**Wi-Fi robot car with distance sensing**

**Who needs it and why**
- Schools that teach first robotics lessons. Pupils drive the car from a phone, then load their own programs.
- We expect to sell 500 a year, assembled.

**What pupils and teachers do with it**
- Drive, reverse and turn on the spot on smooth indoor floors.
- See the electronics without opening the car.
- Re-plug the distance sensor and the drive signals by hand, from outside, with ordinary 2.54 mm jumper leads.
- Load programs with the body closed, over the classroom's micro-USB leads (plug moulding 10.6 x 8.5 mm).
- Switch the car off while it is moving.

**Targets**
- Speed: at least 0.5 m/s on the level.
- Ramp: from rest to 0.5 m/s in one second, up a 10° slope.
- Distance sensing: a wall from 50 mm to 2 m ahead of the car.
- Ground clearance: at least 10 mm.
- Power: 7.4 V nominal, about 6 W when driving, 2 hours on a charge.

**Limits**
- Fits a storage tray of 220 x 185 x 110 mm (length, width, height), leads included.
- No more than 750 g.
- Dry classrooms, 10 to 30 °C.

**Must work with**
- The protected 18650 lithium-ion cells that schools already own (18.6 mm across, 68 mm long). They are charged in a separate charger, so they must come out without tools.
- Phones on 2.4 GHz Wi-Fi.

**Safety and upkeep**
- Cells put in backwards must do no damage.
- A jammed wheel must not burn out its motor.
- A school technician can replace a motor with hand tools.

**Cost**
- Parts and making: 45 euros a car at 500 a year. Tooling has to be paid back within the first year.

The designer's answer:

**Drive: ramp and spin**

1. **Load cases.** I size the drive at the 750 g limit. The ramp start, with 5 % rolling resistance, asks 0.75 x (1.70 + 0.50 + 0.49) = 2.0 N at the tyres.

2. **Four driven wheels, no steering.** A steered axle can't turn on the spot, so the two sides run against each other. The catalogue "TT" gearmotor (1:48, 200 rpm at 6 V, 0.078 N m stalled) and its 66 mm wheel need no tooling, which the cost aim favours.
   - Level speed: 200 / 60 x π x 0.066 = 0.69 m/s unloaded.
   - At 0.5 m/s (145 rpm) a motor still gives 0.078 x (1 - 145/200) = 0.021 N m. The ramp asks 2.0 x 0.033 / 4 = 0.017 N m. Two driven wheels would save two motors but need 0.033 N m each, so they lose.
   - Spin, with friction 0.9: the drive's share of the grip is 64/94, so each wheel needs 0.68 x 0.9 x 1.84 N x 0.033 m = 0.037 N m. With all four stalled the pack gives each motor 1.1 A, about 0.07 N m. The lasting figure is 0.026 N m, so a spin is a move of seconds.
   - The output shaft runs in the case's plain bores. A 1.84 N wheel load puts 1.84 x 37.9 / 16.3 = 4.3 N on the outer bore.

**Fitting motors, boards and cells between the wheels**

3. **Motors point to the middle of the car.** Each reaches 53.5 mm from its axle. With a 128 mm wheelbase, 21 mm is left between front and rear motors. Pointing outward they would make the car 235 mm long, over the tray. A shorter wheelbase would cure that but leave the motor ends 20 mm beyond the tyres, where they would hit walls first.

4. **100 mm between the sides.** Gearboxes, mounting blocks and bolt ends leave 46 mm free. The 43 mm driver board and 42 mm cell holder stand there in a row, with the controller between them on taller posts.

**A body that shows its inside and needs no mould**

5. **3 mm clear PETG, laser-cut.** Acrylic can crack if the car falls off a desk, and its broken edges can cut a pupil; PETG is far tougher, for about 12 g more. A 5,000 euro mould would add 10 euros to each of the first year's cars. Bent aluminium needs no mould but hides the electronics.

6. **Cemented shell, screwed floor.** Nose, hood and deck are tabbed into both sides, which ties these at the front, middle and rear. The floor carries the electrics and drops out, so the shell never has to come apart. Sheet thickness varies, so I accept 2.8 to 3.2 mm, cut the slots 3.3 mm wide and let gap-filling cement take up the rest.

7. **An aluminium block behind each motor.** It takes the motor's two M3 bolts and one floor screw, so no thread sits in PETG. A 200 N screw on the floor's 3.6 mm hole presses with 200 / 15.3 = 13 MPa. Locking patches keep screws from working loose if the PETG creeps.

**Reaching things with the body closed**

8. **Sensor in the nose.** An HC-SR04 (rated 20 mm to 4 m) looks through the nose plate. The side plates reach 10 mm ahead of its cans and meet a wall first. Its plugs stand up through a window in the hood.

9. **One gap for programming and drive signals.** Hood and deck stand 10.4 mm apart, and the 8.5 mm thick USB plug passes. The controller's 28 mm posts bring its upright USB socket under the gap. A tall 2 x 2 socket brings the drive signals up into it.

10. **Cells leave by the open tail.** A finger pushes their rear ends up through a 36 x 20 mm window in floor and holder. Lifted 17 mm, they pass 5 mm under the deck.

11. **Switch in the left side, 54 mm up.** The tyres are 77 mm apart at that height, room for a hand. The switch catches behind 3 mm at most, so this side is cut only from sheets of 2.8 to 3.0 mm.

**Faults that pupils will cause**

12. **Electrical protection.** A P-channel MOSFET blocks reversed cells. The battery-measuring lead branches off ahead of it, so the controller's input still needs a series resistor and clamp diode. Each motor has its own bridge, limited to 1.25 A, and a resettable fuse that holds 0.5 A and trips at 1 A. A 3 A resettable fuse at the holder guards the wiring against a short.

**Making, at 500 a year**
- Six PETG plates: laser-cut, every feature through the sheet, no bends.
- Motor blocks (6061-T6): sawn from flat bar, drilled and tapped in a jig, tumbled.
- Driver and controller boards (FR4): etched and machine-placed; the USB socket and small parts aren't in the model yet.
- Bought: gearmotors, wheels, sensor, two DRV8833 bridge modules, holder, cells, switch, fuse, posts, plugs, screws.

**Leads**
- Motor leads end in keyed plugs, with slack to hold the floor 60 mm below the shell.
- Sensor and drive-signal leads arch outside, where pupils can re-plug them.

**Assembly**
1. Glue the sensor into the nose; set the hood on the nose's tongue.
2. Lay the right side flat, cement front and deck upright in it, then cement on the left side.
3. Put each motor in from below and bolt it through the side into its block.
4. Wire the floor in the open, plug in the motors, then drive four screws from below.
5. Draw the switch leads out through the cut-out, push them on and snap the switch in.
6. Press on the wheels; fit jumpers and cells.

To replace a motor: pull its wheel (I allow 50 N) and the jumpers, unscrew and lower the floor, unplug motors and switch, and undo two bolts.

**Check against the brief**
- Tray 220 x 185 x 110 mm: met; 197 x 164 mm, about 98 mm high over the leads.
- 750 g: met on estimate. The specification carries 660 g. Motors 122, wheels 124, cells 88, PETG 198 and about 130 for the rest come to 662 g. To be weighed.
- 0.5 m/s: met by calculation, 0.66 m/s with rolling resistance.
- Ramp: met by calculation at 750 g, 0.021 against 0.017 N m at the end of the start; the margin is thin, so to be tested.
- Turning on the spot: met for seconds at a time, 0.037 of about 0.07 N m; a long spin can trip the motor fuses.
- Sensing 50 mm to 2 m: within the sensor's rating; to be tested.
- Clearance 10 mm: met; 14 mm at the side plates, 15 mm at the lowest screw tip.
- 7.4 V, 6 W, 2 hours: met on estimate; 0.8 A x 7.4 V = 5.9 W, and 2.2 Ah / 0.8 A = 2.75 h. The schools' own cells must hold 1.6 Ah.
- Phone control over 2.4 GHz Wi-Fi: provided by the controller's module; range to be tested.
- Visible electronics, cells out without tools: met; clear plates, and 5 mm over the lifted cells.
- Outside re-plugging: to be tested; the sensor's plugs stand only 1 mm above the hood, with 11 mm behind them for a fingertip. If that is too little, the window must be widened.
- USB with the body closed: to be tested; the plug has only about 1 mm to the hood and to the deck, and the drive-signal leads cross above the socket and must be pushed aside. If it catches, I shorten the hood and re-route them.
- Switching off on the move: to be tested, from the left side only; if pupils can't safely reach between the tyres, the switch must move to the deck.
- Reversed cells, jammed wheel: provided for, except the measuring input and a jam at part power, which can draw nearly 1 A without tripping the fuse; the motor's heating there must be worked out. Both to be tested.
- Motor replacement with hand tools: to be tested for the wheel's pull; spare motors must be supplied with their leads soldered on.
- 10 to 30 °C: to be tested.
- 45 euros, tooling paid back in a year: not costed; parts, making and the drilling jig need quotes before release. Untooled sheet and catalogue motors, wheels, sensor and bridge modules serve it.

Still open: the leads can snag and need a clip on the hood; plain plastic bores will wear, so their life must be tested. A trade-off I accept: without encoders the car won't hold an exact straight line.

What I don't accept is a body that breaks into sharp edges. Before release the PETG's cement joints, its screw seats and a fall from desk height with cells in the car must be tested.

design.py (build123d, millimetres) builds the pieces and their assembly, and ends with product, the parts list, where each made piece names the folder of its shop programs. Its other words: bodies: what moves as one, the first standing still; joins: how the copies of a body hold; joints: a tree, each at 0 in the pose drawn; rolls: how it runs on the floor; cables: drawn only; order: each copy with the way it comes from, and how far; show: about six seconds of the product at work; along: threaded on before the wire is fixed; yearly: how many are made in a year; spec: the ratings, loads, sizes and flows of such a product; drives: what moves each axis. Part 1 of 2:

FILE: design.py
"""Four-wheel Wi-Fi robot car with an ultrasonic ranger. The nose points to -y, the car's left is +x."""
import copy
from math import cos, radians, sin, tan

from build123d import *


BASED = (Align.CENTER, Align.CENTER, Align.MIN)
HUNG = (Align.CENTER, Align.CENTER, Align.MAX)
SIDES = (-1, 1)

# ---- Body: laser-cut PETG. Nose, hood and deck are tabbed and cemented into both sides and make a shell that is open below.
# The floor carries the electrics and is screwed in from below; with it out, boards, plugs and gearmotors lie open.
SHEET, SHEET_TOLERANCE = 3, 0.2  # each sheet is gauged before it is cut
SLOT_PLAY = SHEET_TOLERANCE + 0.1  # the cement fills what is left
INNER_W = 100
HALF_W = INNER_W / 2
CORNER_R = 0.8
M3_HOLE = 3.2
WHEELBASE = 128
AXLE_Y = WHEELBASE / 2
TYRE_R = 33
AXLE_Z = TYRE_R
HOOD_SLOPE = 14
DECK_SLOPE = 9
SKIRT_Z = 14
CHIN = (-89, SKIRT_Z)
BEAK = (-100.5, 40)
BROW = (-93.5, 50.5)
COWL_Y = -2.5
COWL = (COWL_Y, BROW[1] + (COWL_Y - BROW[0]) * tan(radians(HOOD_SLOPE)))
PEAK = (7, 82)
TAIL_Y = 85
TAIL = (TAIL_Y, PEAK[1] - (TAIL_Y - PEAK[0]) * tan(radians(DECK_SLOPE)))
STERN = (92, 56)
HEEL = (88, SKIRT_Z)
SCREEN_SLOT_AT, SCREEN_SLOT_L, SCREEN_SLOPE = (4.5, 74), 7.5, 43  # left empty
SPARE_HOLES, SPARE_D = ((37, 52.5), (44.5, 52.5)), 3
SIDE_SCREW_AT = (-1, 51)
AXLE_HOLE_D = 13
LUG_WINDOW, LUG_WINDOW_AT = (11, 8), 29

FLOOR_Z = 18
FLOOR_TOP = FLOOR_Z + SHEET
FLOOR_FRONT = -88.5
FLOOR_CORNER_R, FLOOR_SCREW_HOLE = 1, 3.6

NOSE_Y = -85  # front face
NOSE_TOP = 46
NOSE_TONGUE_W, NOSE_TONGUE_TOP = 40, 49
NOSE_TAB_H = 11
EYE_PITCH, EYE_Z, EYE_D = 26, 32.5, 16.3
BRIDGE_WINDOW, BRIDGE_Z = (14, 9.5), 36.5

HOOD_L = 88.5
HOOD_AT = (-88.5, 48.3)  # upper edge of its front
HOOD_TABS, HOOD_TAB_L = (23, 64), 16
HOOD_SLOT_AT, HOOD_SLOT_W = 4.8, 4.2
HOOD_WINDOW = ((10, 9.7), (28.2, 11.8))  # (along the hood, half width) at its front and rear
LOUVRES, LOUVRE_FIRST, LOUVRE_PITCH, LOUVRE_W = 6, 33, 8.9, 4.3
LOUVRE_INNER, LOUVRE_INNER_FAN = 12.5, 7.5
LOUVRE_OUTER, LOUVRE_OUTER_FAN = 32.7, 13

DECK_L = 71
DECK_AT = (9, 78.2)  # upper edge of its front
DECK_TABS, DECK_TAB_L = (26, 58.5), 17
DECK_SCREWS = [(side * 20.5, 51.5) for side in SIDES]  # spare; they hold nothing

# ---- Gearmotor, the "TT" 1:48, bought complete: X from the axle to the motor, Z outboard
BOX_END, BOX_FRONT, BOX_H, BOX_HALF = 11.2, 25.7, 22.5, 9.4
BOX_CORNER_R, DRAFT = 4, 0.6
BOLT_X, BOLT_PITCH = 20.6, 17.5
BOLTS = [(BOLT_X, side * BOLT_PITCH / 2) for side in SIDES]
CASE_SCREWS = [(22.7, side * 4.7) for side in SIDES]
CASE_SCREW_D, CASE_SCREW_L, CASE_SCREW_SEAT = 2, 13, 7.6
END_TAB, END_TAB_HOLE = (5, 5, 2.4), 2.6
PEG_X, PEG_D, PEG_H = 11.2, 4, 2  # the TT case's locating peg, on the face with the case screws
NECK_END, NECK_R, NECK_FLAT = 37, 11.1, 8.6
LUG_X, LUG_W, LUG_TOP, LUG_RAMP = 31, 4, 10.6, 4
STRAP_T, STRAP_W, STRAP_START, STRAP_BEND_R, STRAP_HOLE = 0.8, 8.6, 28, 1, 3
STRAP_EYE = (4.6, LUG_W + 0.4)
MOTOR_D, MOTOR_FLATS, CAN_L, CAP_L = 20, 15, 20, 5  # size 130 motor
MOTOR_TAIL, MOTOR_SHAFT_D = (10, 2), 2
MOTOR_END = BOX_FRONT + CAN_L + CAP_L + MOTOR_TAIL[1]
TAG_BACK, TAG_Y, TAG_OUT = 22.5, 5.6, 2.5
SHAFT_D, SHAFT_FLATS, SHAFT_HALF, SHAFT_FLAT_L, SHAFT_CORE_D = 5.4, 3.6, 18.4, 8, 1.9
COLLAR_D, COLLAR_Z, RUN_PLAY = 7.2, 7, 0.1
FLAT_START = SHAFT_HALF - SHAFT_FLAT_L
MOTOR_RPM, RATIO = 9600, 48
BOX_X = HALF_W - BOX_HALF

# ---- Motor block: tapped aluminium bar behind each gearmotor, which takes its two bolts and one screw of the floor
BLOCK_T, BLOCK_W, BLOCK_H = 6, 12, 25  # it lies flat on the TT case between the peg and the strap's lug
BLOCK_STEP = 2.5  # bolts and screw lie this far to either side of its middle, the screw toward the motor
BLOCK_BOLT_Z = [AXLE_Z + y - FLOOR_TOP for _, y in BOLTS]
BLOCK_THREAD, BLOCK_DRILLED = 9, 12
BLOCK_X, BLOCK_Y = BOX_X - BOX_HALF - BLOCK_T / 2, AXLE_Y - BOLT_X - BLOCK_STEP
FLOOR_SCREWS = [(side * BLOCK_X, end * (BLOCK_Y - BLOCK_STEP)) for side in SIDES for end in SIDES]

# ---- Wheel, the gearmotor's own, bought with its tyre on: Z outward, the rim's face at z = 0
TRACK_OUTSIDE = 164
WHEEL_W = 25.8
RIM_R, FLANGE_T = 25.1, 1.5
SEAT_R, SEAT_W, WELL_R = 23.6, 4, 22.5
LIP_R, LIP_STEP, MOUTH_R, THROAT_R, THROAT_Z = 24, 0.7, 22.1, 21, 4.2
SPOKES, SPOKE_TIP, SPOKE_VALLEY_R, SPOKE_FACE, SPOKE_DEPTH, SPOKE_WALL = 5, (22.5, 2.8), 10.8, 0.8, 12, 1.5
SPOKE_SHOULDER_R, SPOKE_DROP = 18, 3.4
DIMPLE_R, DIMPLE_D = 15.3, 1.6
CUP_R, CUP_DEPTH = 8.7, 6
CAP_D, CAP_DEPTH = 7.6, 3.4
STUD_R, STUD_D, STUD_H = 6.4, 1.8, 1.1
HUB_D, HUB_END = 11.25, 30
SOCKET_D, SOCKET_FLATS = 5.32, 3.65  # pressed on the TT shaft's end
RIB_AT, RIB_R = (1, 2.2), (0.3, 0.6)  # crush ribs on the socket's flats, radius at its mouth and floor
SOCKET_FLOOR = TRACK_OUTSIDE / 2 - BOX_X - SHAFT_HALF
TREAD_H, SHOULDER_R, TYRE_WALL = 0.9, 29.1, 1.8
BEAD_W = 3  # held between the rim's flanges
TREAD_BLOCKS, BLOCK_L, CHEVRON = 24, 6, 2.6
MIDDLE_ROW, SHOULDER_ROW, GROOVE_FLARE = (1, 6.4), (6.2, 12.5), 22
SEAM_W, SEAM_H = 0.5, 0.6  # the mould's seam round the crown

# ---- Ranger, HC-SR04: Z forward from the board's face
RANGER_BOARD, RANGER_HOLES = (45, 20, 1.4), (41, 16.5)
RANGER_Y = -78
CAN_D, CAN_H, CAN_MOUTH_D = 16, 12, 13
HEADER_PITCH, HEADER_PIN, HEADER_ROW, HEADER_BACK = 2.54, 0.64, 8.5, 4.9
JUMPER_W, JUMPER_L, PLUG_GRIP = 2.5, 12, 0.05
RANGER_PLUGS = [((k - 1.5) * HEADER_PITCH, RANGER_Y + HEADER_BACK, EYE_Z + HEADER_ROW + HEADER_PIN / 2) for k in range(4)]

# ---- Electrics on the floor
PCB_T = 1.6
DRIVER_SIZE, DRIVER_Y, DRIVER_POST = 43, -45, 8
DRIVER_HOLES = [(a * 17.5, b * 17.5) for a in SIDES for b in SIDES]
DRIVER_Z = FLOOR_TOP + DRIVER_POST
BRIDGES = [(side * 10.5, 1.5) for side in SIDES]
BRIDGE_SIZE, BRIDGE_POST, BRIDGE_HOLE = (20.3, 12.7, 1.2), 2.5, 1  # DRV8833 module: two rows of eight pins at 2.54 mm, 10.16 apart
BRIDGE_PINS = [((k - 3.5) * HEADER_PITCH, side * 2 * HEADER_PITCH) for side in SIDES for k in range(8)]
TERMINAL_PITCH, TERMINAL_DEPTH, TERMINAL_H, TERMINAL_WIRE_Z = 5, 7.6, 10, 3.6
SUPPLY_TERMINAL = (-5.4, -17.3)  # wires come from -y
TERMINAL_POLES = [(SUPPLY_TERMINAL[0] + k * TERMINAL_PITCH, SUPPLY_TERMINAL[1]) for k in (-1, 0, 1)]
PH_PITCH, PH_DEPTH, PH_H, PH_PLUG_TOP, PH_BACK = 2, 4.5, 6, 8, 0.55  # JST PH
LOGIC_SOCKET = (8.5, -17.3)
MOTOR_SOCKET_PITCH, MOTOR_SOCKET_Y = 7, 17.3
# (middle, turn) for the front right, front left, rear left and rear right motor
MOTOR_SOCKETS = [((k * MOTOR_SOCKET_PITCH, MOTOR_SOCKET_Y), turn) for k, turn in ((-1.5, 0), (1.5, 180), (0.5, 0), (-0.5, 180))]

CONTROLLER_SIZE, CONTROLLER_Y, CONTROLLER_POST = (58, 30), -5, 28
CONTROLLER_HOLES = [(a * 25, b * 11) for a in SIDES for b in SIDES]
CONTROLLER_Z = FLOOR_TOP + CONTROLLER_POST
RANGER_SOCKET, RANGER_SOCKET_Z = (-22.8, 0), 2.5
POWER_SOCKET = (-4, 11)
USB_SOCKET = (16.5, 8.3)  # upright under the gap between hood and deck, which passes a micro-B plug of 10.6 x 8.5
DRIVE_SOCKET, DRIVE_SOCKET_H = (-17.6, 9.5), 18.7
SENSE_PIN, SENSE_BASE = (-8.5, 5), 2.5

CELL_D, CELL_L, CELL_PITCH = 18.6, 68, 20  # protected 18650
HOLDER_SIZE, HOLDER_Y, HOLDER_WALL, HOLDER_FLOOR = (42, 79, 18), 47.5, 1.5, 2
HOLDER_SCREWS = [(0, -24), (0, 6)]
PUSH_WINDOW, PUSH_WINDOW_AT, PUSH_WINDOW_R = (36, 20), 24, 4  # through floor and holder: a finger pushes each cell's rear end up, to be drawn out at the tail
HOLDER_GRIP_L, HOLDER_BARB, BAY_PLAY = 24, 0.4, 0.3
CONTACT_H, SPRING_L = 1.5, 6.5
CELL_Z = HOLDER_FLOOR + CELL_D / 2
FUSE_BODY, FUSE_PITCH, FUSE_LEG_D, FUSE_LEG_L = (7.1, 8, 3), 5.1, 0.8, 4  # RGEF300
SWITCH_AT = (0, 54)  # (y, z) in the left side, where the tyres guard it and leave room for a hand
SWITCH_BODY, SWITCH_BEZEL, SWITCH_CUTOUT = (12.7, 19, 11), (15, 21, 2), (19.8, 13)  # KCD1, with its cut-out for a panel of 2 to 3 mm
SWITCH_PANEL, SWITCH_BARB = 3, 0.4  # the thickest panel that it catches behind; the left side is cut from sheets that gauge no more
SWITCH_TAG, SWITCH_TAG_Y, ROCKER_TILT = (4.8, 0.8, 6), 3.5, 12
FLAG_SIZE, FLAG_BARREL, FLAG_REACH = (6, 3, 9.5), 8, 6  # flag receptacle for a 4.8 x 0.8 tab
NUT_H = 2.4
WIRE_D = 1.4


def both(half):
    """A closed outline from its half on +y."""
    return [*((x, -y) for x, y in half), *half[::-1]]


def in_line(count, pitch, at=(0, 0), turn=0):
    """The places of a row of pins, about its middle."""
    steps = [(k - (count - 1) / 2) * pitch for k in range(count)]
    return [(at[0] + s * cos(radians(turn)), at[1] + s * sin(radians(turn))) for s in steps]


def sloping(edge, slope):
    """Where a plate lies whose upper front edge is at (y, z)."""
    return Pos(0, *edge) * Rot(slope, 0, 0) * Pos(0, 0, -SHEET)


HOOD_PLACE = sloping(HOOD_AT, HOOD_SLOPE)
DECK_PLACE = sloping(DECK_AT, -DECK_SLOPE)


# ================================================================ body
def side_outline():
    """What both sides share, drawn flat: X is the car's y, Y its height."""
    with BuildSketch() as outline:
        Polygon(CHIN, HEEL, STERN, TAIL, PEAK, COWL, BROW, BEAK, align=None)
        fillet(outline.vertices(), CORNER_R)
        slot = SHEET + SLOT_PLAY
        with Locations((NOSE_Y + SHEET / 2, EYE_Z)):
            Rectangle(slot, NOSE_TAB_H + SLOT_PLAY, mode=Mode.SUBTRACT)
        for place, slope, tabs, length in ((HOOD_PLACE, HOOD_SLOPE, HOOD_TABS, HOOD_TAB_L), (DECK_PLACE, -DECK_SLOPE, DECK_TABS, DECK_TAB_L)):
            middles = [(place * Pos(0, along, SHEET / 2)).position for along in tabs]
            with Locations([(p.Y, p.Z) for p in middles]):
                Rectangle(length + SLOT_PLAY, slot, rotation=slope, mode=Mode.SUBTRACT)
        with Locations(SCREEN_SLOT_AT):
            Rectangle(SCREEN_SLOT_L, SHEET, rotation=SCREEN_SLOPE, mode=Mode.SUBTRACT)
        for end in SIDES:
            with Locations((end * AXLE_Y, AXLE_Z)):
                Circle(AXLE_HOLE_D / 2, mode=Mode.SUBTRACT)
                with Locations([(-end * x, y) for x, y in BOLTS]):
                    Circle(M3_HOLE / 2, mode=Mode.SUBTRACT)
                with Locations((-end * LUG_WINDOW_AT, 0)):
                    Rectangle(*LUG_WINDOW, mode=Mode.SUBTRACT)
        with Locations(*SPARE_HOLES):
            Circle(SPARE_D / 2, mode=Mode.SUBTRACT)
    return outline.sketch


def make_side_plate():
    """The right side."""
    with BuildPart() as plate:
        with BuildSketch():
            add(side_outline())
            with Locations(SIDE_SCREW_AT):
                Circle(M3_HOLE / 2, mode=Mode.SUBTRACT)
        extrude(amount=SHEET)
    return plate.part


def make_left_side_plate():
    with BuildPart() as plate:
        with BuildSketch():
            add(side_outline())
            with Locations(SWITCH_AT):
                Rectangle(*SWITCH_CUTOUT, mode=Mode.SUBTRACT)  # for the KCD1 switch
        extrude(amount=SHEET)
    return plate.part


def tab_row(places, length):
    """Tabs through both side plates, their tips chamfered as a lead-in."""
    with BuildSketch() as tabs:
        with Locations([(0, y) for y in places]):
            Rectangle(INNER_W + 2 * SHEET, length)
        chamfer(tabs.vertices(), 0.5)
    return tabs.sketch


def make_floor():
    with BuildPart() as plate:
        with BuildSketch():
            with Locations((0, (FLOOR_FRONT + HEEL[0]) / 2)):
                RectangleRounded(INNER_W - 2 * SLOT_PLAY, HEEL[0] - FLOOR_FRONT, FLOOR_CORNER_R)
            with Locations((0, NOSE_Y + SHEET / 2)):
                Rectangle(NOSE_TONGUE_W + SLOT_PLAY, SHEET + SLOT_PLAY, mode=Mode.SUBTRACT)
            for y, holes in ((DRIVER_Y, DRIVER_HOLES), (CONTROLLER_Y, CONTROLLER_HOLES), (HOLDER_Y, HOLDER_SCREWS)):
                with Locations([(u, y + v) for u, v in holes]):
                    Circle(M3_HOLE / 2, mode=Mode.SUBTRACT)
            with Locations(FLOOR_SCREWS):
                Circle(FLOOR_SCREW_HOLE / 2, mode=Mode.SUBTRACT)
            with Locations((0, HOLDER_Y + PUSH_WINDOW_AT)):
                RectangleRounded(*PUSH_WINDOW, PUSH_WINDOW_R, mode=Mode.SUBTRACT)
        extrude(amount=SHEET)
    return plate.part


def make_nose_plate():
    """Drawn flat: Y is the height above the ground. Its lower tongue locates the floor."""
    foot = FLOOR_TOP + SLOT_PLAY
    with BuildPart() as plate:
        with BuildSketch() as outline:
            with Locations((0, (FLOOR_Z + NOSE_TONGUE_TOP) / 2)):
                Rectangle(NOSE_TONGUE_W, NOSE_TONGUE_TOP - FLOOR_Z)
            chamfer(outline.vertices(), 0.5)
            with Locations((0, (foot + NOSE_TOP) / 2)):
                Rectangle(INNER_W, NOSE_TOP - foot)
            add(tab_row([EYE_Z], NOSE_TAB_H))
            with Locations(in_line(2, EYE_PITCH, (0, EYE_Z))):
                Circle(EYE_D / 2, mode=Mode.SUBTRACT)  # for the HC-SR04's cans
            with Locations((0, BRIDGE_Z)):
                Rectangle(*BRIDGE_WINDOW, mode=Mode.SUBTRACT)
        extrude(amount=SHEET)
    return plate.part


def louvre_corners(k, side):
    start = k * LOUVRE_PITCH
    inner = [(side * (LOUVRE_INNER + s * tan(radians(LOUVRE_INNER_FAN))), LOUVRE_FIRST + s) for s in (start + LOUVRE_W, start)]
    outer = [(side * (LOUVRE_OUTER + s * tan(radians(LOUVRE_OUTER_FAN))), LOUVRE_FIRST + s) for s in (start, start + LOUVRE_W)]
    return (inner + outer)[::side]


def make_hood():
    with BuildPart() as plate:
        with BuildSketch():
            Rectangle(INNER_W, HOOD_L, align=(Align.CENTER, Align.MIN))
            add(tab_row(HOOD_TABS, HOOD_TAB_L))
            with Locations((0, HOOD_SLOT_AT)):
                Rectangle(NOSE_TONGUE_W + SLOT_PLAY, HOOD_SLOT_W, mode=Mode.SUBTRACT)
            Polygon(*[(-y, x) for x, y in both(HOOD_WINDOW)], align=None, mode=Mode.SUBTRACT)
            for side in SIDES:
                for k in range(LOUVRES):
                    Polygon(*louvre_corners(k, side), align=None, mode=Mode.SUBTRACT)
        extrude(amount=SHEET)
    return plate.part


def make_deck():
    with BuildPart() as plate:
        with BuildSketch():
            Rectangle(INNER_W, DECK_L, align=(Align.CENTER, Align.MIN))
            add(tab_row(DECK_TABS, DECK_TAB_L))
            with Locations(DECK_SCREWS):
                Circle(M3_HOLE / 2, mode=Mode.SUBTRACT)
        extrude(amount=SHEET)
    return plate.part


def make_motor_block():
    """Stands on the floor at z = 0; all three holes are M3."""
    with BuildPart() as block:
        Box(BLOCK_T, BLOCK_W, BLOCK_H, align=BASED)
        with Locations([(0, -BLOCK_STEP, z) for z in BLOCK_BOLT_Z]):
            Cylinder(1.5, BLOCK_T, rotation=(0, 90, 0), mode=Mode.SUBTRACT)
        with Locations((0, BLOCK_STEP, 0)):
            Cylinder(1.5, BLOCK_THREAD, align=BASED, mode=Mode.SUBTRACT)
            Cylinder(1.25, BLOCK_DRILLED, align=BASED, mode=Mode.SUBTRACT)
    return block.part


# ================================================================ gearmotor; its gears and rotor are left undrawn
def two_flats(diameter, across):
    with BuildSketch() as section:
        Circle(diameter / 2)
        Rectangle(diameter + 1, across, mode=Mode.INTERSECT)
    return section.sketch


def housing_half():
    """What gear case and cover share, from the joint face at z = 0."""
    with BuildPart() as half:
        with BuildSketch() as plan:
            with Locations(((BOX_FRONT - BOX_END) / 2, 0)):
                Rectangle(BOX_FRONT + BOX_END, BOX_H)
            fillet(plan.vertices().group_by(Axis.X)[0], BOX_CORNER_R)
        extrude(amount=BOX_HALF, taper=DRAFT)
        with BuildSketch(Plane.YZ.offset(BOX_FRONT - 0.5)):
            Circle(NECK_R)
            Rectangle(BOX_H, NECK_FLAT, align=(Align.CENTER, Align.MIN), mode=Mode.INTERSECT)
        extrude(amount=NECK_END - BOX_FRONT + 0.5)
        with BuildSketch(Plane.XZ):
            Polygon((LUG_X, NECK_FLAT), (LUG_X + LUG_RAMP, NECK_FLAT), (LUG_X + LUG_RAMP / 2, LUG_TOP), (LUG_X, LUG_TOP), align=None)
        extrude(amount=LUG_W / 2, both=True)
        with BuildSketch(Plane.YZ.offset(BOX_FRONT)):
            add(two_flats(MOTOR_D, MOTOR_FLATS))
        extrude(amount=CAN_L, mode=Mode.SUBTRACT)
        for places, diameter in (([(0, 0)], SHAFT_D + RUN_PLAY), (BOLTS, M3_HOLE), (CASE_SCREWS, CASE_SCREW_D)):
            with Locations(places):
                Cylinder(diameter / 2, BOX_HALF, align=BASED, mode=Mode.SUBTRACT)
    return half.part


def make_gear_case():
    """The inboard half; it is fitted upside down."""
    with BuildPart() as case:
        add(housing_half())
        with Locations((-BOX_END - END_TAB[0] / 2 + 0.25, 0, 0)):
            Box(END_TAB[0] + 0.5, *END_TAB[1:], align=BASED)
            Cylinder(END_TAB_HOLE / 2, END_TAB[2], align=BASED, mode=Mode.SUBTRACT)
        with Locations((PEG_X, 0, BOX_HALF)):
            Cylinder(PEG_D / 2, PEG_H, align=BASED)
        with Locations([(x, y, CASE_SCREW_SEAT) for x, y in CASE_SCREWS]):
            Cylinder(2, BOX_HALF - CASE_SCREW_SEAT, align=BASED, mode=Mode.SUBTRACT)
    return case.part


def make_gear_cover():
    """The outboard half, which lies against the side plate."""
    with BuildPart() as cover:
        add(housing_half())
        with Locations((0, 0, COLLAR_Z - RUN_PLAY)):
            Cylinder((COLLAR_D + RUN_PLAY) / 2, BOX_HALF, align=BASED, mode=Mode.SUBTRACT)
    return cover.part


def shaft_end(root, tip, diameter=SHAFT_D, flats=SHAFT_FLATS):
    """The TT motor's shaft end, 5.4 with two flats 3.6 apart."""
    with BuildPart() as end:
        with BuildSketch(Plane.XY.offset(root)):
            add(two_flats(diameter, flats))
        extrude(amount=abs(tip - root), dir=(0, 0, tip - root), taper=DRAFT)
    return end.part


def make_output_shaft():
    with BuildPart() as shaft:
        Cylinder(SHAFT_D / 2, 2 * FLAT_START)
        for end in SIDES:
            add(shaft_end(end * FLAT_START, end * SHAFT_HALF))
        chamfer(shaft.edges().group_by(Axis.Z)[0] + shaft.edges().group_by(Axis.Z)[-1], 0.3)
        with Locations((0, 0, COLLAR_Z)):
            Cylinder(COLLAR_D / 2, FLAT_START - COLLAR_Z, align=BASED)
        Hole(SHAFT_CORE_D / 2)
    return shaft.part


def make_motor_strap():
    with BuildPart() as strap:
        for grow, mode in ((STRAP_T, Mode.ADD), (0, Mode.SUBTRACT)):
            with BuildSketch(Plane.XZ) as bow:
                Polygon(*both(((STRAP_START, NECK_FLAT + grow), (MOTOR_END + grow, NECK_FLAT + grow))), align=None)
                fillet(bow.vertices().group_by(Axis.X)[-1], STRAP_BEND_R + grow)
            extrude(amount=STRAP_W / 2, both=True, mode=mode)
        with Locations((LUG_X + STRAP_EYE[0] / 2, 0, 0)):
            Box(*STRAP_EYE, BOX_H, mode=Mode.SUBTRACT)
        with Locations((MOTOR_END, 0, 0)):
            Cylinder(STRAP_HOLE / 2, 4 * STRAP_T, rotation=(0, 90, 0), mode=Mode.SUBTRACT)
    return strap.part


def make_motor_can():
    """Size 130 motor: its front face is z = 0, its flats lie across Y."""
    with BuildPart() as can:
        extrude(two_flats(MOTOR_D, MOTOR_FLATS), amount=-CAN_L)
        Cylinder(MOTOR_SHAFT_D / 2, MOTOR_END - BOX_FRONT + STRAP_T, align=HUNG)
    return can.part


def make_motor_cap():
    with BuildPart() as cap:
        with BuildSketch(Plane.XY.offset(-CAN_L)):
            add(two_flats(MOTOR_D, MOTOR_FLATS))
        extrude(amount=-CAP_L)
        fillet(cap.edges().group_by(Axis.Z)[0], 1)
        with Locations((0, 0, -CAN_L - CAP_L)):
            Cylinder(MOTOR_TAIL[0] / 2, MOTOR_TAIL[1], align=HUNG)
        with Locations((0, 0, -CAN_L)):
            Cylinder(MOTOR_SHAFT_D / 2, CAN_L, align=HUNG, mode=Mode.SUBTRACT)
    return cap.part


def make_motor_tag():
    with BuildPart() as tag:
        Box(1.8, 1.8, 0.3, align=BASED)
        Box(0.3, 1.8, TAG_OUT, align=BASED)
    return tag.part


# ================================================================ wheel
def star(inset=0.0):
    tip_r, tip_w = SPOKE_TIP
    with BuildSketch() as spokes:
        valley = Vector(SPOKE_VALLEY_R, 0).rotate(Axis.Z, 180 / SPOKES)
        corners = (Vector(tip_r, -tip_w), Vector(tip_r, tip_w), valley)
        Polygon(*[tuple(c.rotate(Axis.Z, k * 360 / SPOKES))[:2] for k in range(SPOKES) for c in corners], align=None)
        if inset:
            offset(amount=-inset, kind=Kind.INTERSECTION)
        fillet(spokes.vertices().sort_by_distance((0, 0, 0))[:SPOKES], 2 + inset)
    return spokes.sketch


def turned(*profile):
    """A solid of revolution about Z from its (radius, z) corners."""
    with BuildPart() as solid:
        with BuildSketch(Plane.XZ):
            Polygon(*profile, align=None)
        revolve(axis=Axis.Z)
    return solid.part


def spoke_hollow(wall=SPOKE_WALL):
    """The spokes are open from behind"""
    cup_r, cup_z, end_r = CUP_R + wall, -CUP_DEPTH - wall, THROAT_R - wall
    with BuildPart() as hollow:
        extrude(Pos(0, 0, -SPOKE_DEPTH) * star(wall), amount=SPOKE_DEPTH - SPOKE_FACE - wall, dir=(0, 0, 1), taper=1)
        add(turned((0, -SPOKE_DEPTH), (end_r, -SPOKE_DEPTH), (end_r - 0.2, 0), (cup_r, 0), (cup_r - 0.4, cup_z), (0, cup_z)), mode=Mode.INTERSECT)
    return hollow.part


def make_rim():
    lean = tan(radians(1))
    with BuildPart() as spokes:
        extrude(Pos(0, 0, -SPOKE_DEPTH) * star(), amount=SPOKE_DEPTH, dir=(0, 0, 1), taper=1)
        with BuildSketch(Plane.XZ):
            with BuildLine():
                Polyline((WELL_R - 0.1, -SPOKE_DROP), (WELL_R - 0.1, -SPOKE_DEPTH), (0, -SPOKE_DEPTH), (0, -SPOKE_FACE), (SPOKE_SHOULDER_R, -SPOKE_FACE))
                TangentArc((SPOKE_SHOULDER_R, -SPOKE_FACE), (WELL_R - 0.1, -SPOKE_DROP), tangent=(1, 0))
            make_face()
        revolve(axis=Axis.Z, mode=Mode.INTERSECT)
    with BuildPart() as rim:
        seat, back = FLANGE_T + SEAT_W, WHEEL_W - THROAT_Z
        add(turned((LIP_R, 0), (RIM_R, 0), (RIM_R, -FLANGE_T), (SEAT_R, -FLANGE_T), (SEAT_R, -seat), (WELL_R, -seat - 1),
                   (WELL_R, seat + 1 - WHEEL_W), (SEAT_R, seat - WHEEL_W), (SEAT_R, FLANGE_T - WHEEL_W), (RIM_R, FLANGE_T - WHEEL_W), (RIM_R, -WHEEL_W),
                   (MOUTH_R, -WHEEL_W), (MOUTH_R - 0.1, -back), (THROAT_R + lean * (back - SPOKE_DEPTH), 0.5 - back), (THROAT_R, -SPOKE_DEPTH),
                   (THROAT_R + lean * (SPOKE_DEPTH - THROAT_Z), -THROAT_Z - 0.5), (MOUTH_R - 0.1, -THROAT_Z), (MOUTH_R, -LIP_STEP), (LIP_R - 0.2, -LIP_STEP)))
        add(spokes.part)
        add(spoke_hollow(), mode=Mode.SUBTRACT)
        add(turned((0, -CUP_DEPTH), (CUP_R - 0.3, -CUP_DEPTH), (CUP_R, 0), (0, 0)), mode=Mode.SUBTRACT)
        add(turned((0, -HUB_END), (HUB_D / 2, -HUB_END), (HUB_D / 2 + 0.22, -CUP_DEPTH), (CAP_D / 2 + 0.1, -CUP_DEPTH), (CAP_D / 2, -CAP_DEPTH), (0, -CAP_DEPTH)))
        with Locations((0, 0, -CUP_DEPTH)), PolarLocations(STUD_R, SPOKES):
            Cone(STUD_D / 2, STUD_D / 2 - 0.1, STUD_H, align=BASED)
        with Locations((0, 0, -SPOKE_FACE)), PolarLocations(DIMPLE_R, SPOKES):
            Cone(DIMPLE_D / 2 - 0.3, DIMPLE_D / 2, 0.4, align=HUNG, mode=Mode.SUBTRACT)
        add(shaft_end(-SOCKET_FLOOR - SHAFT_FLAT_L, -SOCKET_FLOOR, SOCKET_D, SOCKET_FLATS), mode=Mode.SUBTRACT)
        chamfer(rim.faces().sort_by(Axis.Z)[0].inner_wires()[0].edges(), 0.4)
        with Locations([(a * RIB_AT[0], b * RIB_AT[1], -SOCKET_FLOOR) for a in SIDES for b in SIDES]):
            Cone(*RIB_R, HUB_END - SOCKET_FLOOR - 0.5, align=HUNG)
        with BuildSketch(Plane.XY.offset(-SOCKET_FLOOR)):
            SlotOverall(4, 3.1)
        extrude(amount=SOCKET_FLOOR - CAP_DEPTH - SPOKE_WALL, taper=0.5, mode=Mode.SUBTRACT)
        with BuildSketch(Plane.XY.offset(-HUB_END)):  # pockets that even out the hub's wall
            with Locations([(0, side * 3.7) for side in SIDES]):
                SlotOverall(4, 1.5)
        extrude(amount=9, taper=0.5, mode=Mode.SUBTRACT)
    return rim.part


def crowned(crown_r, shoulder_r, half, inner_r):
    """A ring about Z with an arched outside."""
    with BuildPart() as ring:
        with BuildSketch(Plane.XZ):
            with BuildLine():
                ThreePointArc((shoulder_r, -half), (crown_r, 0), (shoulder_r, half))
                Polyline((shoulder_r, half), (inner_r, half), (inner_r, -half), (shoulder_r, -half))
            make_face()
        revolve(axis=Axis.Z)
    return ring.part


def make_tyre():
    """About its middle plane."""
    half, carcass_r = WHEEL_W / 2, TYRE_R - TREAD_H
    bead, flare = half - FLANGE_T, 6 * tan(radians(GROOVE_FLARE))
    (a, b), (c, d) = MIDDLE_ROW, SHOULDER_ROW
    with BuildPart() as blocks:
        with BuildSketch(Plane.YZ.offset(SHOULDER_R - 2)):
            for side in SIDES:
                Polygon(*[(CHEVRON - BLOCK_L / 2, side * a), (CHEVRON + BLOCK_L / 2, side * a), (BLOCK_L / 2, side * b), (-BLOCK_L / 2, side * b)][::side], align=None)
        extrude(amount=6)
        with BuildSketch(Plane.XZ):
            for side in SIDES:
                Polygon(*[(TYRE_R - 6, side * c), (TYRE_R, side * (c + flare)), (TYRE_R, side * d), (TYRE_R - 6, side * d)][::side], align=None)
        extrude(amount=BLOCK_L / 2 - 0.2, both=True)
        add(crowned(TYRE_R, SHOULDER_R + 0.6, half, RIM_R), mode=Mode.INTERSECT)
        add(crowned(carcass_r - 0.3, SHOULDER_R - 0.3, half, SEAT_R), mode=Mode.SUBTRACT)
    with BuildPart() as tyre:
        add(crowned(carcass_r, SHOULDER_R, half, RIM_R + 0.05))
        add(turned(*both(((SEAT_R, bead), (RIM_R + 1, bead)))))
        add(turned(*both(((carcass_r - 0.5, SEAM_W / 2), (carcass_r + SEAM_H, SEAM_W / 2)))))
        add(crowned(carcass_r - TYRE_WALL, SHOULDER_R - 1.1, half - 2.2, RIM_R + 1.5), mode=Mode.SUBTRACT)  # hollow
        add(turned((WELL_R, BEAD_W - bead), (RIM_R, BEAD_W - bead), (RIM_R + 1.5, 2.2 - half), (RIM_R + 1.5, half - 2.2), (RIM_R, bead - BEAD_W), (WELL_R, bead - BEAD_W)), mode=Mode.SUBTRACT)
        add([copy.deepcopy(blocks.part).rotate(Axis.Z, k * 360 / TREAD_BLOCKS) for k in range(TREAD_BLOCKS)])
    return tyre.part


# ================================================================ ranger
def make_ranger_board():
    width, height, thick = RANGER_BOARD
    with BuildPart() as board:
        Box(width, height, thick, align=HUNG)
        with GridLocations(*RANGER_HOLES, 2, 2):
            Hole(0.9)
        with Locations([(x, -1, -thick) for x in (-14, 0, 14)]):
            Box(3.9, 8.7, 1.5, align=HUNG)  # chips
    return board.part


def make_ranger_crystal():
    with BuildPart() as crystal:
        with BuildSketch():
            SlotOverall(10, 4)
        extrude(amount=3.4)
        fillet(crystal.edges().group_by(Axis.Z)[-1], 0.5)
    return crystal.part


def make_ranger_can():
    with BuildPart() as can:
        Cylinder(CAN_D / 2, CAN_H, align=BASED)
        fillet(can.edges().group_by(Axis.Z)[-1], 0.6)
        add(turned((0, CAN_H - 4), (3.5, CAN_H - 2.5), (1.5, 4), (CAN_MOUTH_D / 2, 4), (CAN_MOUTH_D / 2, CAN_H), (0, CAN_H)), mode=Mode.SUBTRACT)
    return can.part


def make_ranger_mesh():
    pitch = 0.9
    with BuildPart() as mesh:
        with BuildSketch(Plane.XY.offset(CAN_H - 0.8)):
            Circle(CAN_MOUTH_D / 2)
            with Locations([p for p in GridLocations(pitch, pitch, 13, 13).local_locations if p.position.length < CAN_MOUTH_D / 2 - 0.7]):
                Rectangle(0.45, 0.45, mode=Mode.SUBTRACT)
        extrude(amount=0.3)
    return mesh.part


def make_ranger_header():
    """Four right-angle pins at 2.54 mm."""
    with BuildPart() as header:
        with Locations((0, HEADER_ROW, -RANGER_BOARD[2])):
            Box(4 * HEADER_PITCH, JUMPER_W, 2.2, align=HUNG)
        with Locations([(x, y, -HEADER_BACK) for x, y in in_line(4, HEADER_PITCH, (0, HEADER_ROW - HEADER_PIN / 2))]):
            Box(HEADER_PIN, HEADER_PIN, 2, align=(Align.CENTER, Align.MIN, Align.MIN))
            Box(HEADER_PIN, 6.5, HEADER_PIN, align=(Align.CENTER, Align.MIN, Align.CENTER))
    return header.part


def make_jumper_plug():
    """Socket for a 0.64 mm square pin."""
    with BuildPart() as plug:
        Box(JUMPER_W, JUMPER_W, JUMPER_L, align=BASED)
        Box(HEADER_PIN - PLUG_GRIP, HEADER_PIN - PLUG_GRIP, 6.5, align=BASED, mode=Mode.SUBTRACT)
        with Locations((0, 0, JUMPER_L)):
            Cylinder(0.85, 2, align=HUNG, mode=Mode.SUBTRACT)
        with Locations((0, -JUMPER_W / 2, 8.5)):
            Box(1.3, 0.6, 2.4, mode=Mode.SUBTRACT)  # latch window
    return plug.part


# ================================================================ boards and their large parts
DRIVE_PINS = [(a * HEADER_PITCH / 2, b * HEADER_PITCH / 2) for a in SIDES for b in SIDES]


def make_driver_board():
    with BuildPart() as board:
        with BuildSketch():
            RectangleRounded(DRIVER_SIZE, DRIVER_SIZE, 1)
            sockets = in_line(4, PH_PITCH, LOGIC_SOCKET) + [pin for at, _ in MOTOR_SOCKETS for pin in in_line(2, PH_PITCH, at)]
            pins = [(x + u, y + v) for x, y in BRIDGES for u, v in BRIDGE_PINS]
            for holes, d in ((DRIVER_HOLES, M3_HOLE), (TERMINAL_POLES, 1.3), (sockets, 0.75), (pins, BRIDGE_HOLE)):
                with Locations(holes):
                    Circle(d / 2, mode=Mode.SUBTRACT)
        extrude(amount=PCB_T)
    return board.part


def make_controller_board():
    with BuildPart() as board:
        with BuildSketch():
            RectangleRounded(*CONTROLLER_SIZE, 2)
            headers = [(DRIVE_SOCKET[0] + x, DRIVE_SOCKET[1] + y) for x, y in DRIVE_PINS] + [SENSE_PIN]
            sockets = in_line(4, PH_PITCH, RANGER_SOCKET, 90) + in_line(2, PH_PITCH, POWER_SOCKET)
            for holes, d in ((CONTROLLER_HOLES, M3_HOLE), (headers, 1), (sockets, 0.75)):
                with Locations(holes):
                    Circle(d / 2, mode=Mode.SUBTRACT)
        extrude(amount=PCB_T)
    return board.part


def make_bridge_module():
    length, _, thick = BRIDGE_SIZE
    with BuildPart() as module:
        with Locations([(0, y) for _, y in BRIDGE_PINS[::8]]):
            Box(length, JUMPER_W, BRIDGE_POST, align=BASED)
        with Locations((0, 0, BRIDGE_POST)):
            Box(*BRIDGE_SIZE, align=BASED)
        with Locations((0, 0, BRIDGE_POST + thick)):
            Box(5, 4.4, 1, align=BASED)
        with Locations([(x, y, -PCB_T - 1.5) for x, y in BRIDGE_PINS]):
            Box(HEADER_PIN, HEADER_PIN, PCB_T + BRIDGE_POST + thick + 2.5, align=BASED)
    return module.part


def terminal_pocket():
    with BuildPart() as pocket:
        with Locations((0, 0, 0.8)):
            Box(3.8, 4.4, 5.4, align=BASED)
        Cylinder(0.5, 1, align=BASED)
        with Locations((0, 0, TERMINAL_H - 1)):
            Cylinder(1.7, 3, align=HUNG)
    return pocket.part


def make_supply_terminal():
    poles = len(TERMINAL_POLES)
    with BuildPart() as body:
        Box(poles * TERMINAL_PITCH, TERMINAL_DEPTH, TERMINAL_H, align=BASED)
        chamfer(body.edges().group_by(Axis.Z)[-1].filter_by(Axis.X), 1.4)
        with Locations(in_line(poles, TERMINAL_PITCH)):
            add(terminal_pocket(), mode=Mode.SUBTRACT)
            with Locations((0, 0, TERMINAL_H)):
                Cylinder(1.7, 2, align=HUNG, mode=Mode.SUBTRACT)
            with Locations((0, -TERMINAL_DEPTH / 2, TERMINAL_WIRE_Z)):
                Box(3.4, 4, 3.6, mode=Mode.SUBTRACT)
    return body.part


def make_terminal_clamp():
    with BuildPart() as clamp:
        add(terminal_pocket())
        Cylinder(0.5, PCB_T + 1.5, align=HUNG)
        with Locations((0, -1, TERMINAL_WIRE_Z)):
            Box(3.2, 4, 3.4, mode=Mode.SUBTRACT)
        with Locations((0, 0, TERMINAL_H - 1)):
            Box(0.6, 3.4, 1.2, mode=Mode.SUBTRACT)
    return clamp.part


def ph_plug(poles, less=0.0):
    """JST PH housing with its key; z = 0 is the back of its socket."""
    with BuildPart() as plug:
        with Locations((0, PH_BACK, 1.5)):
            Box(poles * PH_PITCH + 0.7 - less, PH_DEPTH - 1.2 - less, PH_PLUG_TOP - 1.5, align=BASED)
        with Locations((0, PH_BACK - PH_DEPTH / 2, 2.5)):
            Box(1.6, 1, PH_PLUG_TOP - 2.5, align=(Align.CENTER, Align.MIN, Align.MIN))
        with Locations([(x, PH_BACK, PH_PLUG_TOP) for x, _ in in_line(poles, PH_PITCH)]):
            Cylinder(0.8, 2, align=HUNG, mode=Mode.SUBTRACT)
    return plug.part


def ph_shroud(poles):
    with BuildPart() as shroud:
        with Locations((0, PH_BACK, 0)):
            Box(poles * PH_PITCH + 1.9, PH_DEPTH, PH_H, align=BASED)
        add(ph_plug(poles, PLUG_GRIP), mode=Mode.SUBTRACT)
    return shroud.part


def ph_socket(poles):
    with BuildPart() as socket:
        add(ph_shroud(poles))
        with Locations(in_line(poles, PH_PITCH)):
            Box(0.5, 0.5, PCB_T + 1.5, align=HUNG)
    return socket.part


def make_four_way_plug():
    return ph_plug(4)


def make_two_way_plug():
    return ph_plug(2)


def make_logic_socket():
    return ph_socket(4)


def make_power_socket():
    return ph_socket(2)


SIDE_ENTRY = Location(Plane((-0.2, 0, PH_DEPTH / 2 + PH_BACK), x_dir=(0, 1, 0), z_dir=(-1, 0, 0)))


def make_ranger_socket():
    """Side entry, its mouth toward -X."""
    with BuildPart() as socket:
        with Locations(SIDE_ENTRY):
            add(ph_shroud(4))
        with Locations([(x, y, RANGER_SOCKET_Z) for x, y in in_line(4, PH_PITCH, turn=90)]):
            Box(0.5, 0.5, RANGER_SOCKET_Z + PCB_T + 1.5, align=HUNG)
    return socket.part


def make_drive_socket():
    """Elevated 2 x 2 socket, 2.54 mm."""
    with BuildPart() as socket:
        Box(2 * HEADER_PITCH, 2 * HEADER_PITCH, DRIVE_SOCKET_H, align=BASED)
        with Locations(DRIVE_PINS):
            Box(HEADER_PIN, HEADER_PIN, PCB_T + 1.5, align=HUNG)
            with Locations((0, 0, DRIVE_SOCKET_H)):
                Box(HEADER_PIN - PLUG_GRIP, HEADER_PIN - PLUG_GRIP, 6.5, align=HUNG, mode=Mode.SUBTRACT)
    return socket.part


def make_pin_plug():
    """Jumper end with a 0.64 mm square pin."""
    with BuildPart() as plug:
        Box(JUMPER_W, JUMPER_W, JUMPER_L, align=BASED)
        chamfer(plug.edges().filter_by(Axis.Z), 0.15)
        Box(HEADER_PIN, HEADER_PIN, 6, align=HUNG)
        with Locations((0, 0, JUMPER_L)):
            Cylinder(0.85, 2, align=HUNG, mode=Mode.SUBTRACT)
    return plug.part


def make_sense_pin():
    with BuildPart() as pin:
        Box(JUMPER_W, JUMPER_W, SENSE_BASE, align=BASED)
        with Locations((0, 0, -PCB_T - 1.5)):
            Box(HEADER_PIN, HEADER_PIN, PCB_T + 1.5 + SENSE_BASE + 6, align=BASED)
    return pin.part


# ================================================================ supply
HOLDER_ROOM = HOLDER_SIZE[1] - 2 * HOLDER_WALL


def make_cell_holder():
    width, length, height = HOLDER_SIZE
    with BuildPart() as holder:
        Box(width, length, height, align=BASED)
        fillet(holder.edges().filter_by(Axis.Z), 1.5)
        with Locations([(x, 0, CELL_Z) for x, _ in in_line(2, CELL_PITCH)]):
            with Locations((0, 0, BAY_PLAY / 2)):
                Cylinder((CELL_D + BAY_PLAY) / 2, HOLDER_ROOM, rotation=(90, 0, 0), mode=Mode.SUBTRACT)
            Box(CELL_D - 2 * HOLDER_BARB, HOLDER_ROOM, height, align=BASED, mode=Mode.SUBTRACT)
            Cylinder(1, length, rotation=(90, 0, 0), mode=Mode.SUBTRACT)
        with Locations((0, 0, CELL_Z + 4.2)):
            Box(width, HOLDER_ROOM, height, align=BASED, mode=Mode.SUBTRACT)
        with Locations([(0, end * (HOLDER_ROOM + HOLDER_GRIP_L) / 4, CELL_Z - 3) for end in SIDES]):
            Box(width, (HOLDER_ROOM - HOLDER_GRIP_L) / 2, height, align=BASED, mode=Mode.SUBTRACT)  # room for fingers
        with BuildSketch():
            with Locations((0, PUSH_WINDOW_AT)):
                RectangleRounded(*PUSH_WINDOW, PUSH_WINDOW_R)
        extrude(amount=height, mode=Mode.SUBTRACT)
        with Locations([(x, y, HOLDER_FLOOR) for x, y in HOLDER_SCREWS]):
            Cylinder(3.4, height, align=BASED, mode=Mode.SUBTRACT)
            CounterSinkHole(M3_HOLE / 2, 3.36, counter_sink_angle=90)
    return holder.part


def holder_rivet():
    """Through the end wall, whose inner face is z = 0, with a solder tag outside."""
    with BuildPart() as rivet:
        Cylinder(1, HOLDER_WALL, align=HUNG)
        with Locations((0, 0, -HOLDER_WALL)):
            Cylinder(2.5, 0.5, align=HUNG)
    return rivet.part


def make_cell_contact():
    with BuildPart() as contact:
        add(holder_rivet())
        Cone(3.5, 2.5, CONTACT_H, align=BASED)
    return contact.part


def make_cell_spring():
    """The holder's conical spring at its fitted length; it is 11 long when free."""
    with BuildPart() as spring:
        add(holder_rivet())
        add(turned((0, 0), (5, 0), (3, SPRING_L), (2.3, SPRING_L), (4.1, 0.7), (0, 0.7)))
    return spring.part


def make_cell_link():
    with BuildPart() as link:
        with BuildSketch():
            SlotCenterToCenter(CELL_PITCH, 5)
        extrude(amount=0.3)
    return link.part


def make_fuse():
    """Radial resettable fuse; its legs point to +Y, and the one on the Y axis is soldered to the holder's plus tag."""
    width, length, thick = FUSE_BODY
    with BuildPart() as fuse:
        with Locations((FUSE_PITCH / 2, -FUSE_LEG_L - length / 2, 0)):
            Box(width, length, thick)
        fillet(fuse.edges(), 1)
        with Locations([(x, -FUSE_LEG_L / 2 - 0.5, 0) for x in (0, FUSE_PITCH)]):
            Cylinder(FUSE_LEG_D / 2, FUSE_LEG_L + 1, rotation=(90, 0, 0))
        with Locations((0, -FUSE_LEG_D / 2, 0)):
            Box(FUSE_LEG_D, FUSE_LEG_D, 2.2, align=HUNG)
    return fuse.part


def make_cell():
    with BuildPart() as cell:
        Cylinder(CELL_D / 2, CELL_L - 1.2, align=BASED)
        chamfer(cell.edges().filter_by(GeomType.CIRCLE), 0.4)
        Cylinder(3.3, CELL_L, align=BASED)
    return cell.part


def make_switch_body():
    """Snaps into the left side; z = 0 is that plate's outer face."""
    with BuildPart() as body:
        Box(*SWITCH_BODY, align=BASED)
        Box(*SWITCH_BEZEL, align=HUNG)
        end, seat = SWITCH_BODY[1] / 2, SWITCH_CUTOUT[0] / 2
        catch = ((end, 0), (seat, 0), (seat, SWITCH_PANEL), (seat + SWITCH_BARB, SWITCH_PANEL), (end, SWITCH_PANEL + 4))
        with BuildSketch(Plane.YZ):
            for side in SIDES:
                Polygon(*[(side * y, z) for y, z in catch][::side], align=None)
        extrude(amount=3, both=True)
        with Locations([(0, side * (end - 1.3), 0) for side in SIDES]):
            Box(SWITCH_BODY[0], 1, SWITCH_BODY[2] - 1, align=BASED, mode=Mode.SUBTRACT)  # behind the spring arms, whose roots are at the back
        with Locations([(0, side * end, 0) for side in SIDES]):
            Box(SWITCH_BODY[0], 2, 0.4, align=BASED, mode=Mode.SUBTRACT)  # between their tips and the bezel
        with Locations((0, 0, -SWITCH_BEZEL[2])):
            Box(10.4, 14.4, SWITCH_BEZEL[2] + 3.4, align=BASED, mode=Mode.SUBTRACT)
        Cylinder(0.85, 11.6, rotation=(0, 90, 0), mode=Mode.SUBTRACT)
        with Locations([(0, side * SWITCH_TAG_Y, SWITCH_BODY[2]) for side in SIDES]):
            Box(*SWITCH_TAG, align=BASED)
    return body.part

def make_switch_rocker():
    with BuildPart() as rocker:
        with BuildSketch(Plane.YZ):
            Polygon((-6.5, 2.06), (-6, -3.6), (0, -2.8), (6, -3.6), (6.5, 2.06), align=None)
        extrude(amount=5, both=True)
        Cylinder(0.8, 11.4, rotation=(0, 90, 0))
    return rocker.part


def make_flag_receptacle():
    """Pushed on a switch's tab from +Z; its lead leaves toward +X."""
    with BuildPart() as flag:
        Box(*FLAG_SIZE, align=BASED)
        Box(SWITCH_TAG[0], SWITCH_TAG[1] - PLUG_GRIP, SWITCH_TAG[2] + 0.5, align=BASED, mode=Mode.SUBTRACT)
        with BuildSketch(Plane.YZ):
            with Locations((0, FLAG_BARREL)):
                Circle(1.4)
        extrude(amount=FLAG_REACH)
        with Locations((FLAG_REACH, 0, FLAG_BARREL)):
            Cylinder(0.85, 4, rotation=(0, 90, 0), mode=Mode.SUBTRACT)
    return flag.part


# ================================================================ standard parts
def m3_shank(length):
    with BuildPart() as shank:
        Cylinder(1.5, length, align=HUNG)
        chamfer(shank.edges().group_by(Axis.Z)[0], 0.35)
    return shank.part


def pan_head(shank, diameter, height):
    with BuildPart() as screw:
        Cylinder(diameter / 2, height, align=BASED)
        fillet(screw.edges().group_by(Axis.Z)[-1], height * 0.5)
        with Locations((0, 0, height)):
            for turn in (0, 90):
                Box(diameter * 0.5, diameter * 0.12, height * 0.6, rotation=(0, 0, turn), align=HUNG, mode=Mode.SUBTRACT)
        add(shank)
    return screw.part


def make_board_screw():
    return pan_head(m3_shank(6), 5.6, 2.4)


def make_accessory_screw():
    return pan_head(m3_shank(10), 5.6, 2.4)


def make_case_screw():
    return pan_head(turned((0, -CASE_SCREW_L), (CASE_SCREW_D / 2, 1.6 - CASE_SCREW_L), (CASE_SCREW_D / 2, 0), (0, 0)), 3.8, 1.66)


def socket_head(profile, length, top):
    with BuildPart() as screw:
        add(turned(*profile))
        add(m3_shank(length))
        with BuildSketch(Plane.XY.offset(top)):
            RegularPolygon(1, 6, major_radius=False)
        extrude(amount=-1.1, mode=Mode.SUBTRACT)
    return screw.part


def button_head(length):
    return socket_head(((0, 0), (2.85, 0), (2.85, 0.25), (2.6, 0.66), (2, 1.25), (1.3, 1.65), (0, 1.65)), length, 1.65)


def make_motor_bolt():
    return button_head(30)


def make_body_screw():
    return button_head(10)


def make_holder_screw():
    return socket_head(((0, -1.86), (1.5, -1.86), (3.36, 0), (0, 0)), 8, 0)


def hex_post(length):
    with BuildPart() as post:
        with BuildSketch():
            RegularPolygon(2.75, 6, major_radius=False)
            Circle(1.5, mode=Mode.SUBTRACT)
        extrude(amount=length)
        add(turned((0, 0), (2.7, 0), (3.3, 0.35), (3.3, length - 0.35), (2.7, length), (0, length)), mode=Mode.INTERSECT)
    return post.part


def make_nut():
    return hex_post(NUT_H)


def make_driver_standoff():
    return hex_post(DRIVER_POST)


def make_controller_standoff():
    return hex_post(CONTROLLER_POST)


# ================================================================ places
FLIP = Rot(180, 0, 0)
CORNERS = {"front right": (-1, -1), "front left": (1, -1), "rear left": (1, 1), "rear right": (-1, 1)}
BOXES = [Location(Plane((side * BOX_X, end * AXLE_Y, AXLE_Z), x_dir=(0, -end, 0), z_dir=(side, 0, 0))) for side, end in CORNERS.values()]
MOTOR_PLACE = Location(Plane((BOX_FRONT, 0, 0), x_dir=(0, -1, 0), z_dir=(-1, 0, 0)))
TAG_PLACES = [Pos(BOX_FRONT + TAG_BACK, side * TAG_Y, -MOTOR_FLATS / 2) * FLIP for side in SIDES]
RIM_PLACE = Pos(0, 0, TRACK_OUTSIDE / 2 - BOX_X)
TYRES = [Location(Plane((side * (TRACK_OUTSIDE - WHEEL_W) / 2, end * AXLE_Y, AXLE_Z), x_dir=(0, -1, 0), z_dir=(end, 0, 0))) for side, end in CORNERS.values()]
RANGER = Location(Plane((0, RANGER_Y, EYE_Z), x_dir=(1, 0, 0), z_dir=(0, -1, 0)))
DRIVER = Pos(0, DRIVER_Y, DRIVER_Z + PCB_T)
CONTROLLER = Pos(0, CONTROLLER_Y, CONTROLLER_Z + PCB_T)
POWER_SOCKETS = [*(DRIVER * Pos(*at) * Rot(0, 0, turn) for at, turn in MOTOR_SOCKETS), CONTROLLER * Pos(*POWER_SOCKET)]
HOLDER = Pos(0, HOLDER_Y, FLOOR_TOP)
BAYS = [HOLDER * Pos(side * CELL_PITCH / 2, side * HOLDER_ROOM / 2, CELL_Z) * Rot(side * 90, 0, 0) for side in SIDES]
FUSE = HOLDER * Pos(CELL_PITCH / 2, -HOLDER_SIZE[1] / 2 - 0.5, CELL_Z)
SWITCH = Location(Plane((HALF_W + SHEET, *SWITCH_AT), x_dir=(0, 0, -1), z_dir=(-1, 0, 0)))
FLAGS = [SWITCH * Pos(0, side * SWITCH_TAG_Y, SWITCH_BODY[2]) for side in SIDES]
SIDE_SCREW = Pos(-HALF_W - SHEET, *SIDE_SCREW_AT) * Rot(0, -90, 0)
ACCESSORY_SCREWS = [*(DECK_PLACE * Pos(x, y, SHEET) for x, y in DECK_SCREWS), SIDE_SCREW]
BLOCKS = [Pos(side * BLOCK_X, end * BLOCK_Y, FLOOR_TOP) * Rot(0, 0, 90 + end * 90) for side, end in CORNERS.values()]
POSTS = [(Pos(x, middle + y, FLOOR_TOP), height) for middle, holes, height in ((DRIVER_Y, DRIVER_HOLES, DRIVER_POST), (CONTROLLER_Y, CONTROLLER_HOLES, CONTROLLER_POST)) for x, y in holes]

if __name__ == "__main__":
    rim, tyre, nut, block = make_rim(), make_tyre(), make_nut(), make_motor_block()
    case, cover, strap, output = make_gear_case(), make_gear_cover(), make_motor_strap(), make_output_shaft()
    can, cap, tag = make_motor_can(), make_motor_cap(), make_motor_tag()
    case_screw, motor_bolt, board_screw, accessory_screw, holder_screw = make_case_screw(), make_motor_bolt(), make_board_screw(), make_accessory_screw(), make_holder_screw()
    eye, mesh, jumper, pin_plug, four_way_plug = make_ranger_can(), make_ranger_mesh(), make_jumper_plug(), make_pin_plug(), make_four_way_plug()
    bridge, clamp, short_post, tall_post = make_bridge_module(), make_terminal_clamp(), make_driver_standoff(), make_controller_standoff()
    body_screw, power_socket, two_way_plug, flag = make_body_screw(), make_power_socket(), make_two_way_plug(), make_flag_receptacle()
    cell, contact, spring = make_cell(), make_cell_contact(), make_cell_spring()
    assembly = Compound(children=[
        Pos(0, 0, FLOOR_Z) * make_floor(),  # Floor-1
        Location(Plane.YZ.offset(-HALF_W - SHEET)) * make_side_plate(),  # Side plate-1
        Location(Plane.YZ.offset(HALF_W)) * make_left_side_plate(),  # Left side plate-1
        Pos(0, NOSE_Y + SHEET, 0) * Rot(90, 0, 0) * make_nose_plate(),  # Nose plate-1
        HOOD_PLACE * make_hood(),  # Hood-1
        DECK_PLACE * make_deck(),  # Deck-1
        *[box * FLIP * case for box in BOXES],  # Gear case
        *[box * cover for box in BOXES],  # Gear cover
        *[box * MOTOR_PLACE * can for box in BOXES],  # Motor can
        *[box * MOTOR_PLACE * cap for box in BOXES],  # Motor cap
        *[box * place * tag for box in BOXES for place in TAG_PLACES],  # Motor tag
        *[box * output for box in BOXES],  # Output shaft
        *[box * strap for box in BOXES],  # Motor strap
        *[box * FLIP * Pos(x, y, CASE_SCREW_SEAT) * case_screw for box in BOXES for x, y in CASE_SCREWS],  # Case screw
        *[box * Pos(x, y, BOX_HALF + SHEET) * motor_bolt for box in BOXES for x, y in BOLTS],  # Motor bolt
        *[place * block for place in BLOCKS],  # Motor block
        *[Pos(x, y, FLOOR_Z) * FLIP * body_screw for x, y in FLOOR_SCREWS],  # Body screw
        *[box * RIM_PLACE * rim for box in BOXES],  # Rim
        *[place * tyre for place in TYRES],  # Tyre
        RANGER * make_ranger_board(),  # Ranger board-1
        RANGER * Pos(0, -7.5) * make_ranger_crystal(),  # Ranger crystal-1
        RANGER * make_ranger_header(),  # Ranger header-1
        *[RANGER * Pos(x, y) * eye for x, y in in_line(2, EYE_PITCH)],  # Ranger can
        *[RANGER * Pos(x, y) * mesh for x, y in in_line(2, EYE_PITCH)],  # Ranger mesh
        *[Pos(*place) * jumper for place in RANGER_PLUGS],  # Jumper plug
        CONTROLLER * Pos(*SENSE_PIN, SENSE_BASE) * jumper,  # Jumper plug-5
        *[place * Rot(0, 0, 30) * short_post for place, _ in POSTS[:4]],  # Driver standoff
        *[place * Rot(0, 0, 30) * tall_post for place, _ in POSTS[4:]],  # Controller standoff
        *[place * Pos(0, 0, -SHEET) * FLIP * board_screw for place, _ in POSTS],  # Board screw
        *[place * Pos(0, 0, height + PCB_T) * board_screw for place, height in POSTS],  # Board screw
        DRIVER * Pos(0, 0, -PCB_T) * make_driver_board(),  # Driver board-1
        *[DRIVER * Pos(*at) * bridge for at in BRIDGES],  # Bridge module
        DRIVER * Pos(*SUPPLY_TERMINAL) * make_supply_terminal(),  # Supply terminal-1
        *[DRIVER * Pos(*at) * clamp for at in TERMINAL_POLES],  # Terminal clamp
        DRIVER * Pos(*LOGIC_SOCKET) * make_logic_socket(),  # Logic socket-1
        DRIVER * Pos(*LOGIC_SOCKET) * four_way_plug,  # Four way plug-1
        CONTROLLER * Pos(0, 0, -PCB_T) * make_controller_board(),  # Controller board-1
        CONTROLLER * Pos(*RANGER_SOCKET) * make_ranger_socket(),  # Ranger socket-1
        CONTROLLER * Pos(*RANGER_SOCKET) * SIDE_ENTRY * four_way_plug,  # Four way plug-2
        *[place * power_socket for place in POWER_SOCKETS],  # Power socket
        *[place * two_way_plug for place in POWER_SOCKETS],  # Two way plug
        CONTROLLER * Pos(*DRIVE_SOCKET) * make_drive_socket(),  # Drive socket-1
        *[CONTROLLER * Pos(*DRIVE_SOCKET) * Pos(x, y, DRIVE_SOCKET_H) * pin_plug for x, y in DRIVE_PINS],  # Pin plug
        CONTROLLER * Pos(*SENSE_PIN) * make_sense_pin(),  # Sense pin-1
        HOLDER * make_cell_holder(),  # Cell holder-1
        *[bay * spring for bay in BAYS],  # Cell spring
        *[bay * Pos(0, 0, HOLDER_ROOM) * FLIP * contact for bay in BAYS],  # Cell contact
        HOLDER * Pos(0, HOLDER_SIZE[1] / 2 + 0.5, CELL_Z) * Rot(-90, 0, 0) * make_cell_link(),  # Cell link-1
        FUSE * make_fuse(),  # Fuse-1
        *[bay * Pos(0, 0, SPRING_L) * cell for bay in BAYS],  # Cell
        *[HOLDER * Pos(x, y, HOLDER_FLOOR) * holder_screw for x, y in HOLDER_SCREWS],  # Holder screw
        *[HOLDER * Pos(x, y, -SHEET - NUT_H) * nut for x, y in HOLDER_SCREWS],  # Nut
        SWITCH * make_switch_body(),  # Switch body-1
        SWITCH * Rot(ROCKER_TILT, 0, 0) * make_switch_rocker(),  # Switch rocker-1
        *[place * flag for place in FLAGS],  # Flag receptacle
        *[place * accessory_screw for place in ACCESSORY_SCREWS],  # Accessory screw
        *[place * Pos(0, 0, -SHEET - NUT_H) * nut for place in ACCESSORY_SCREWS],  # Nut
    ])
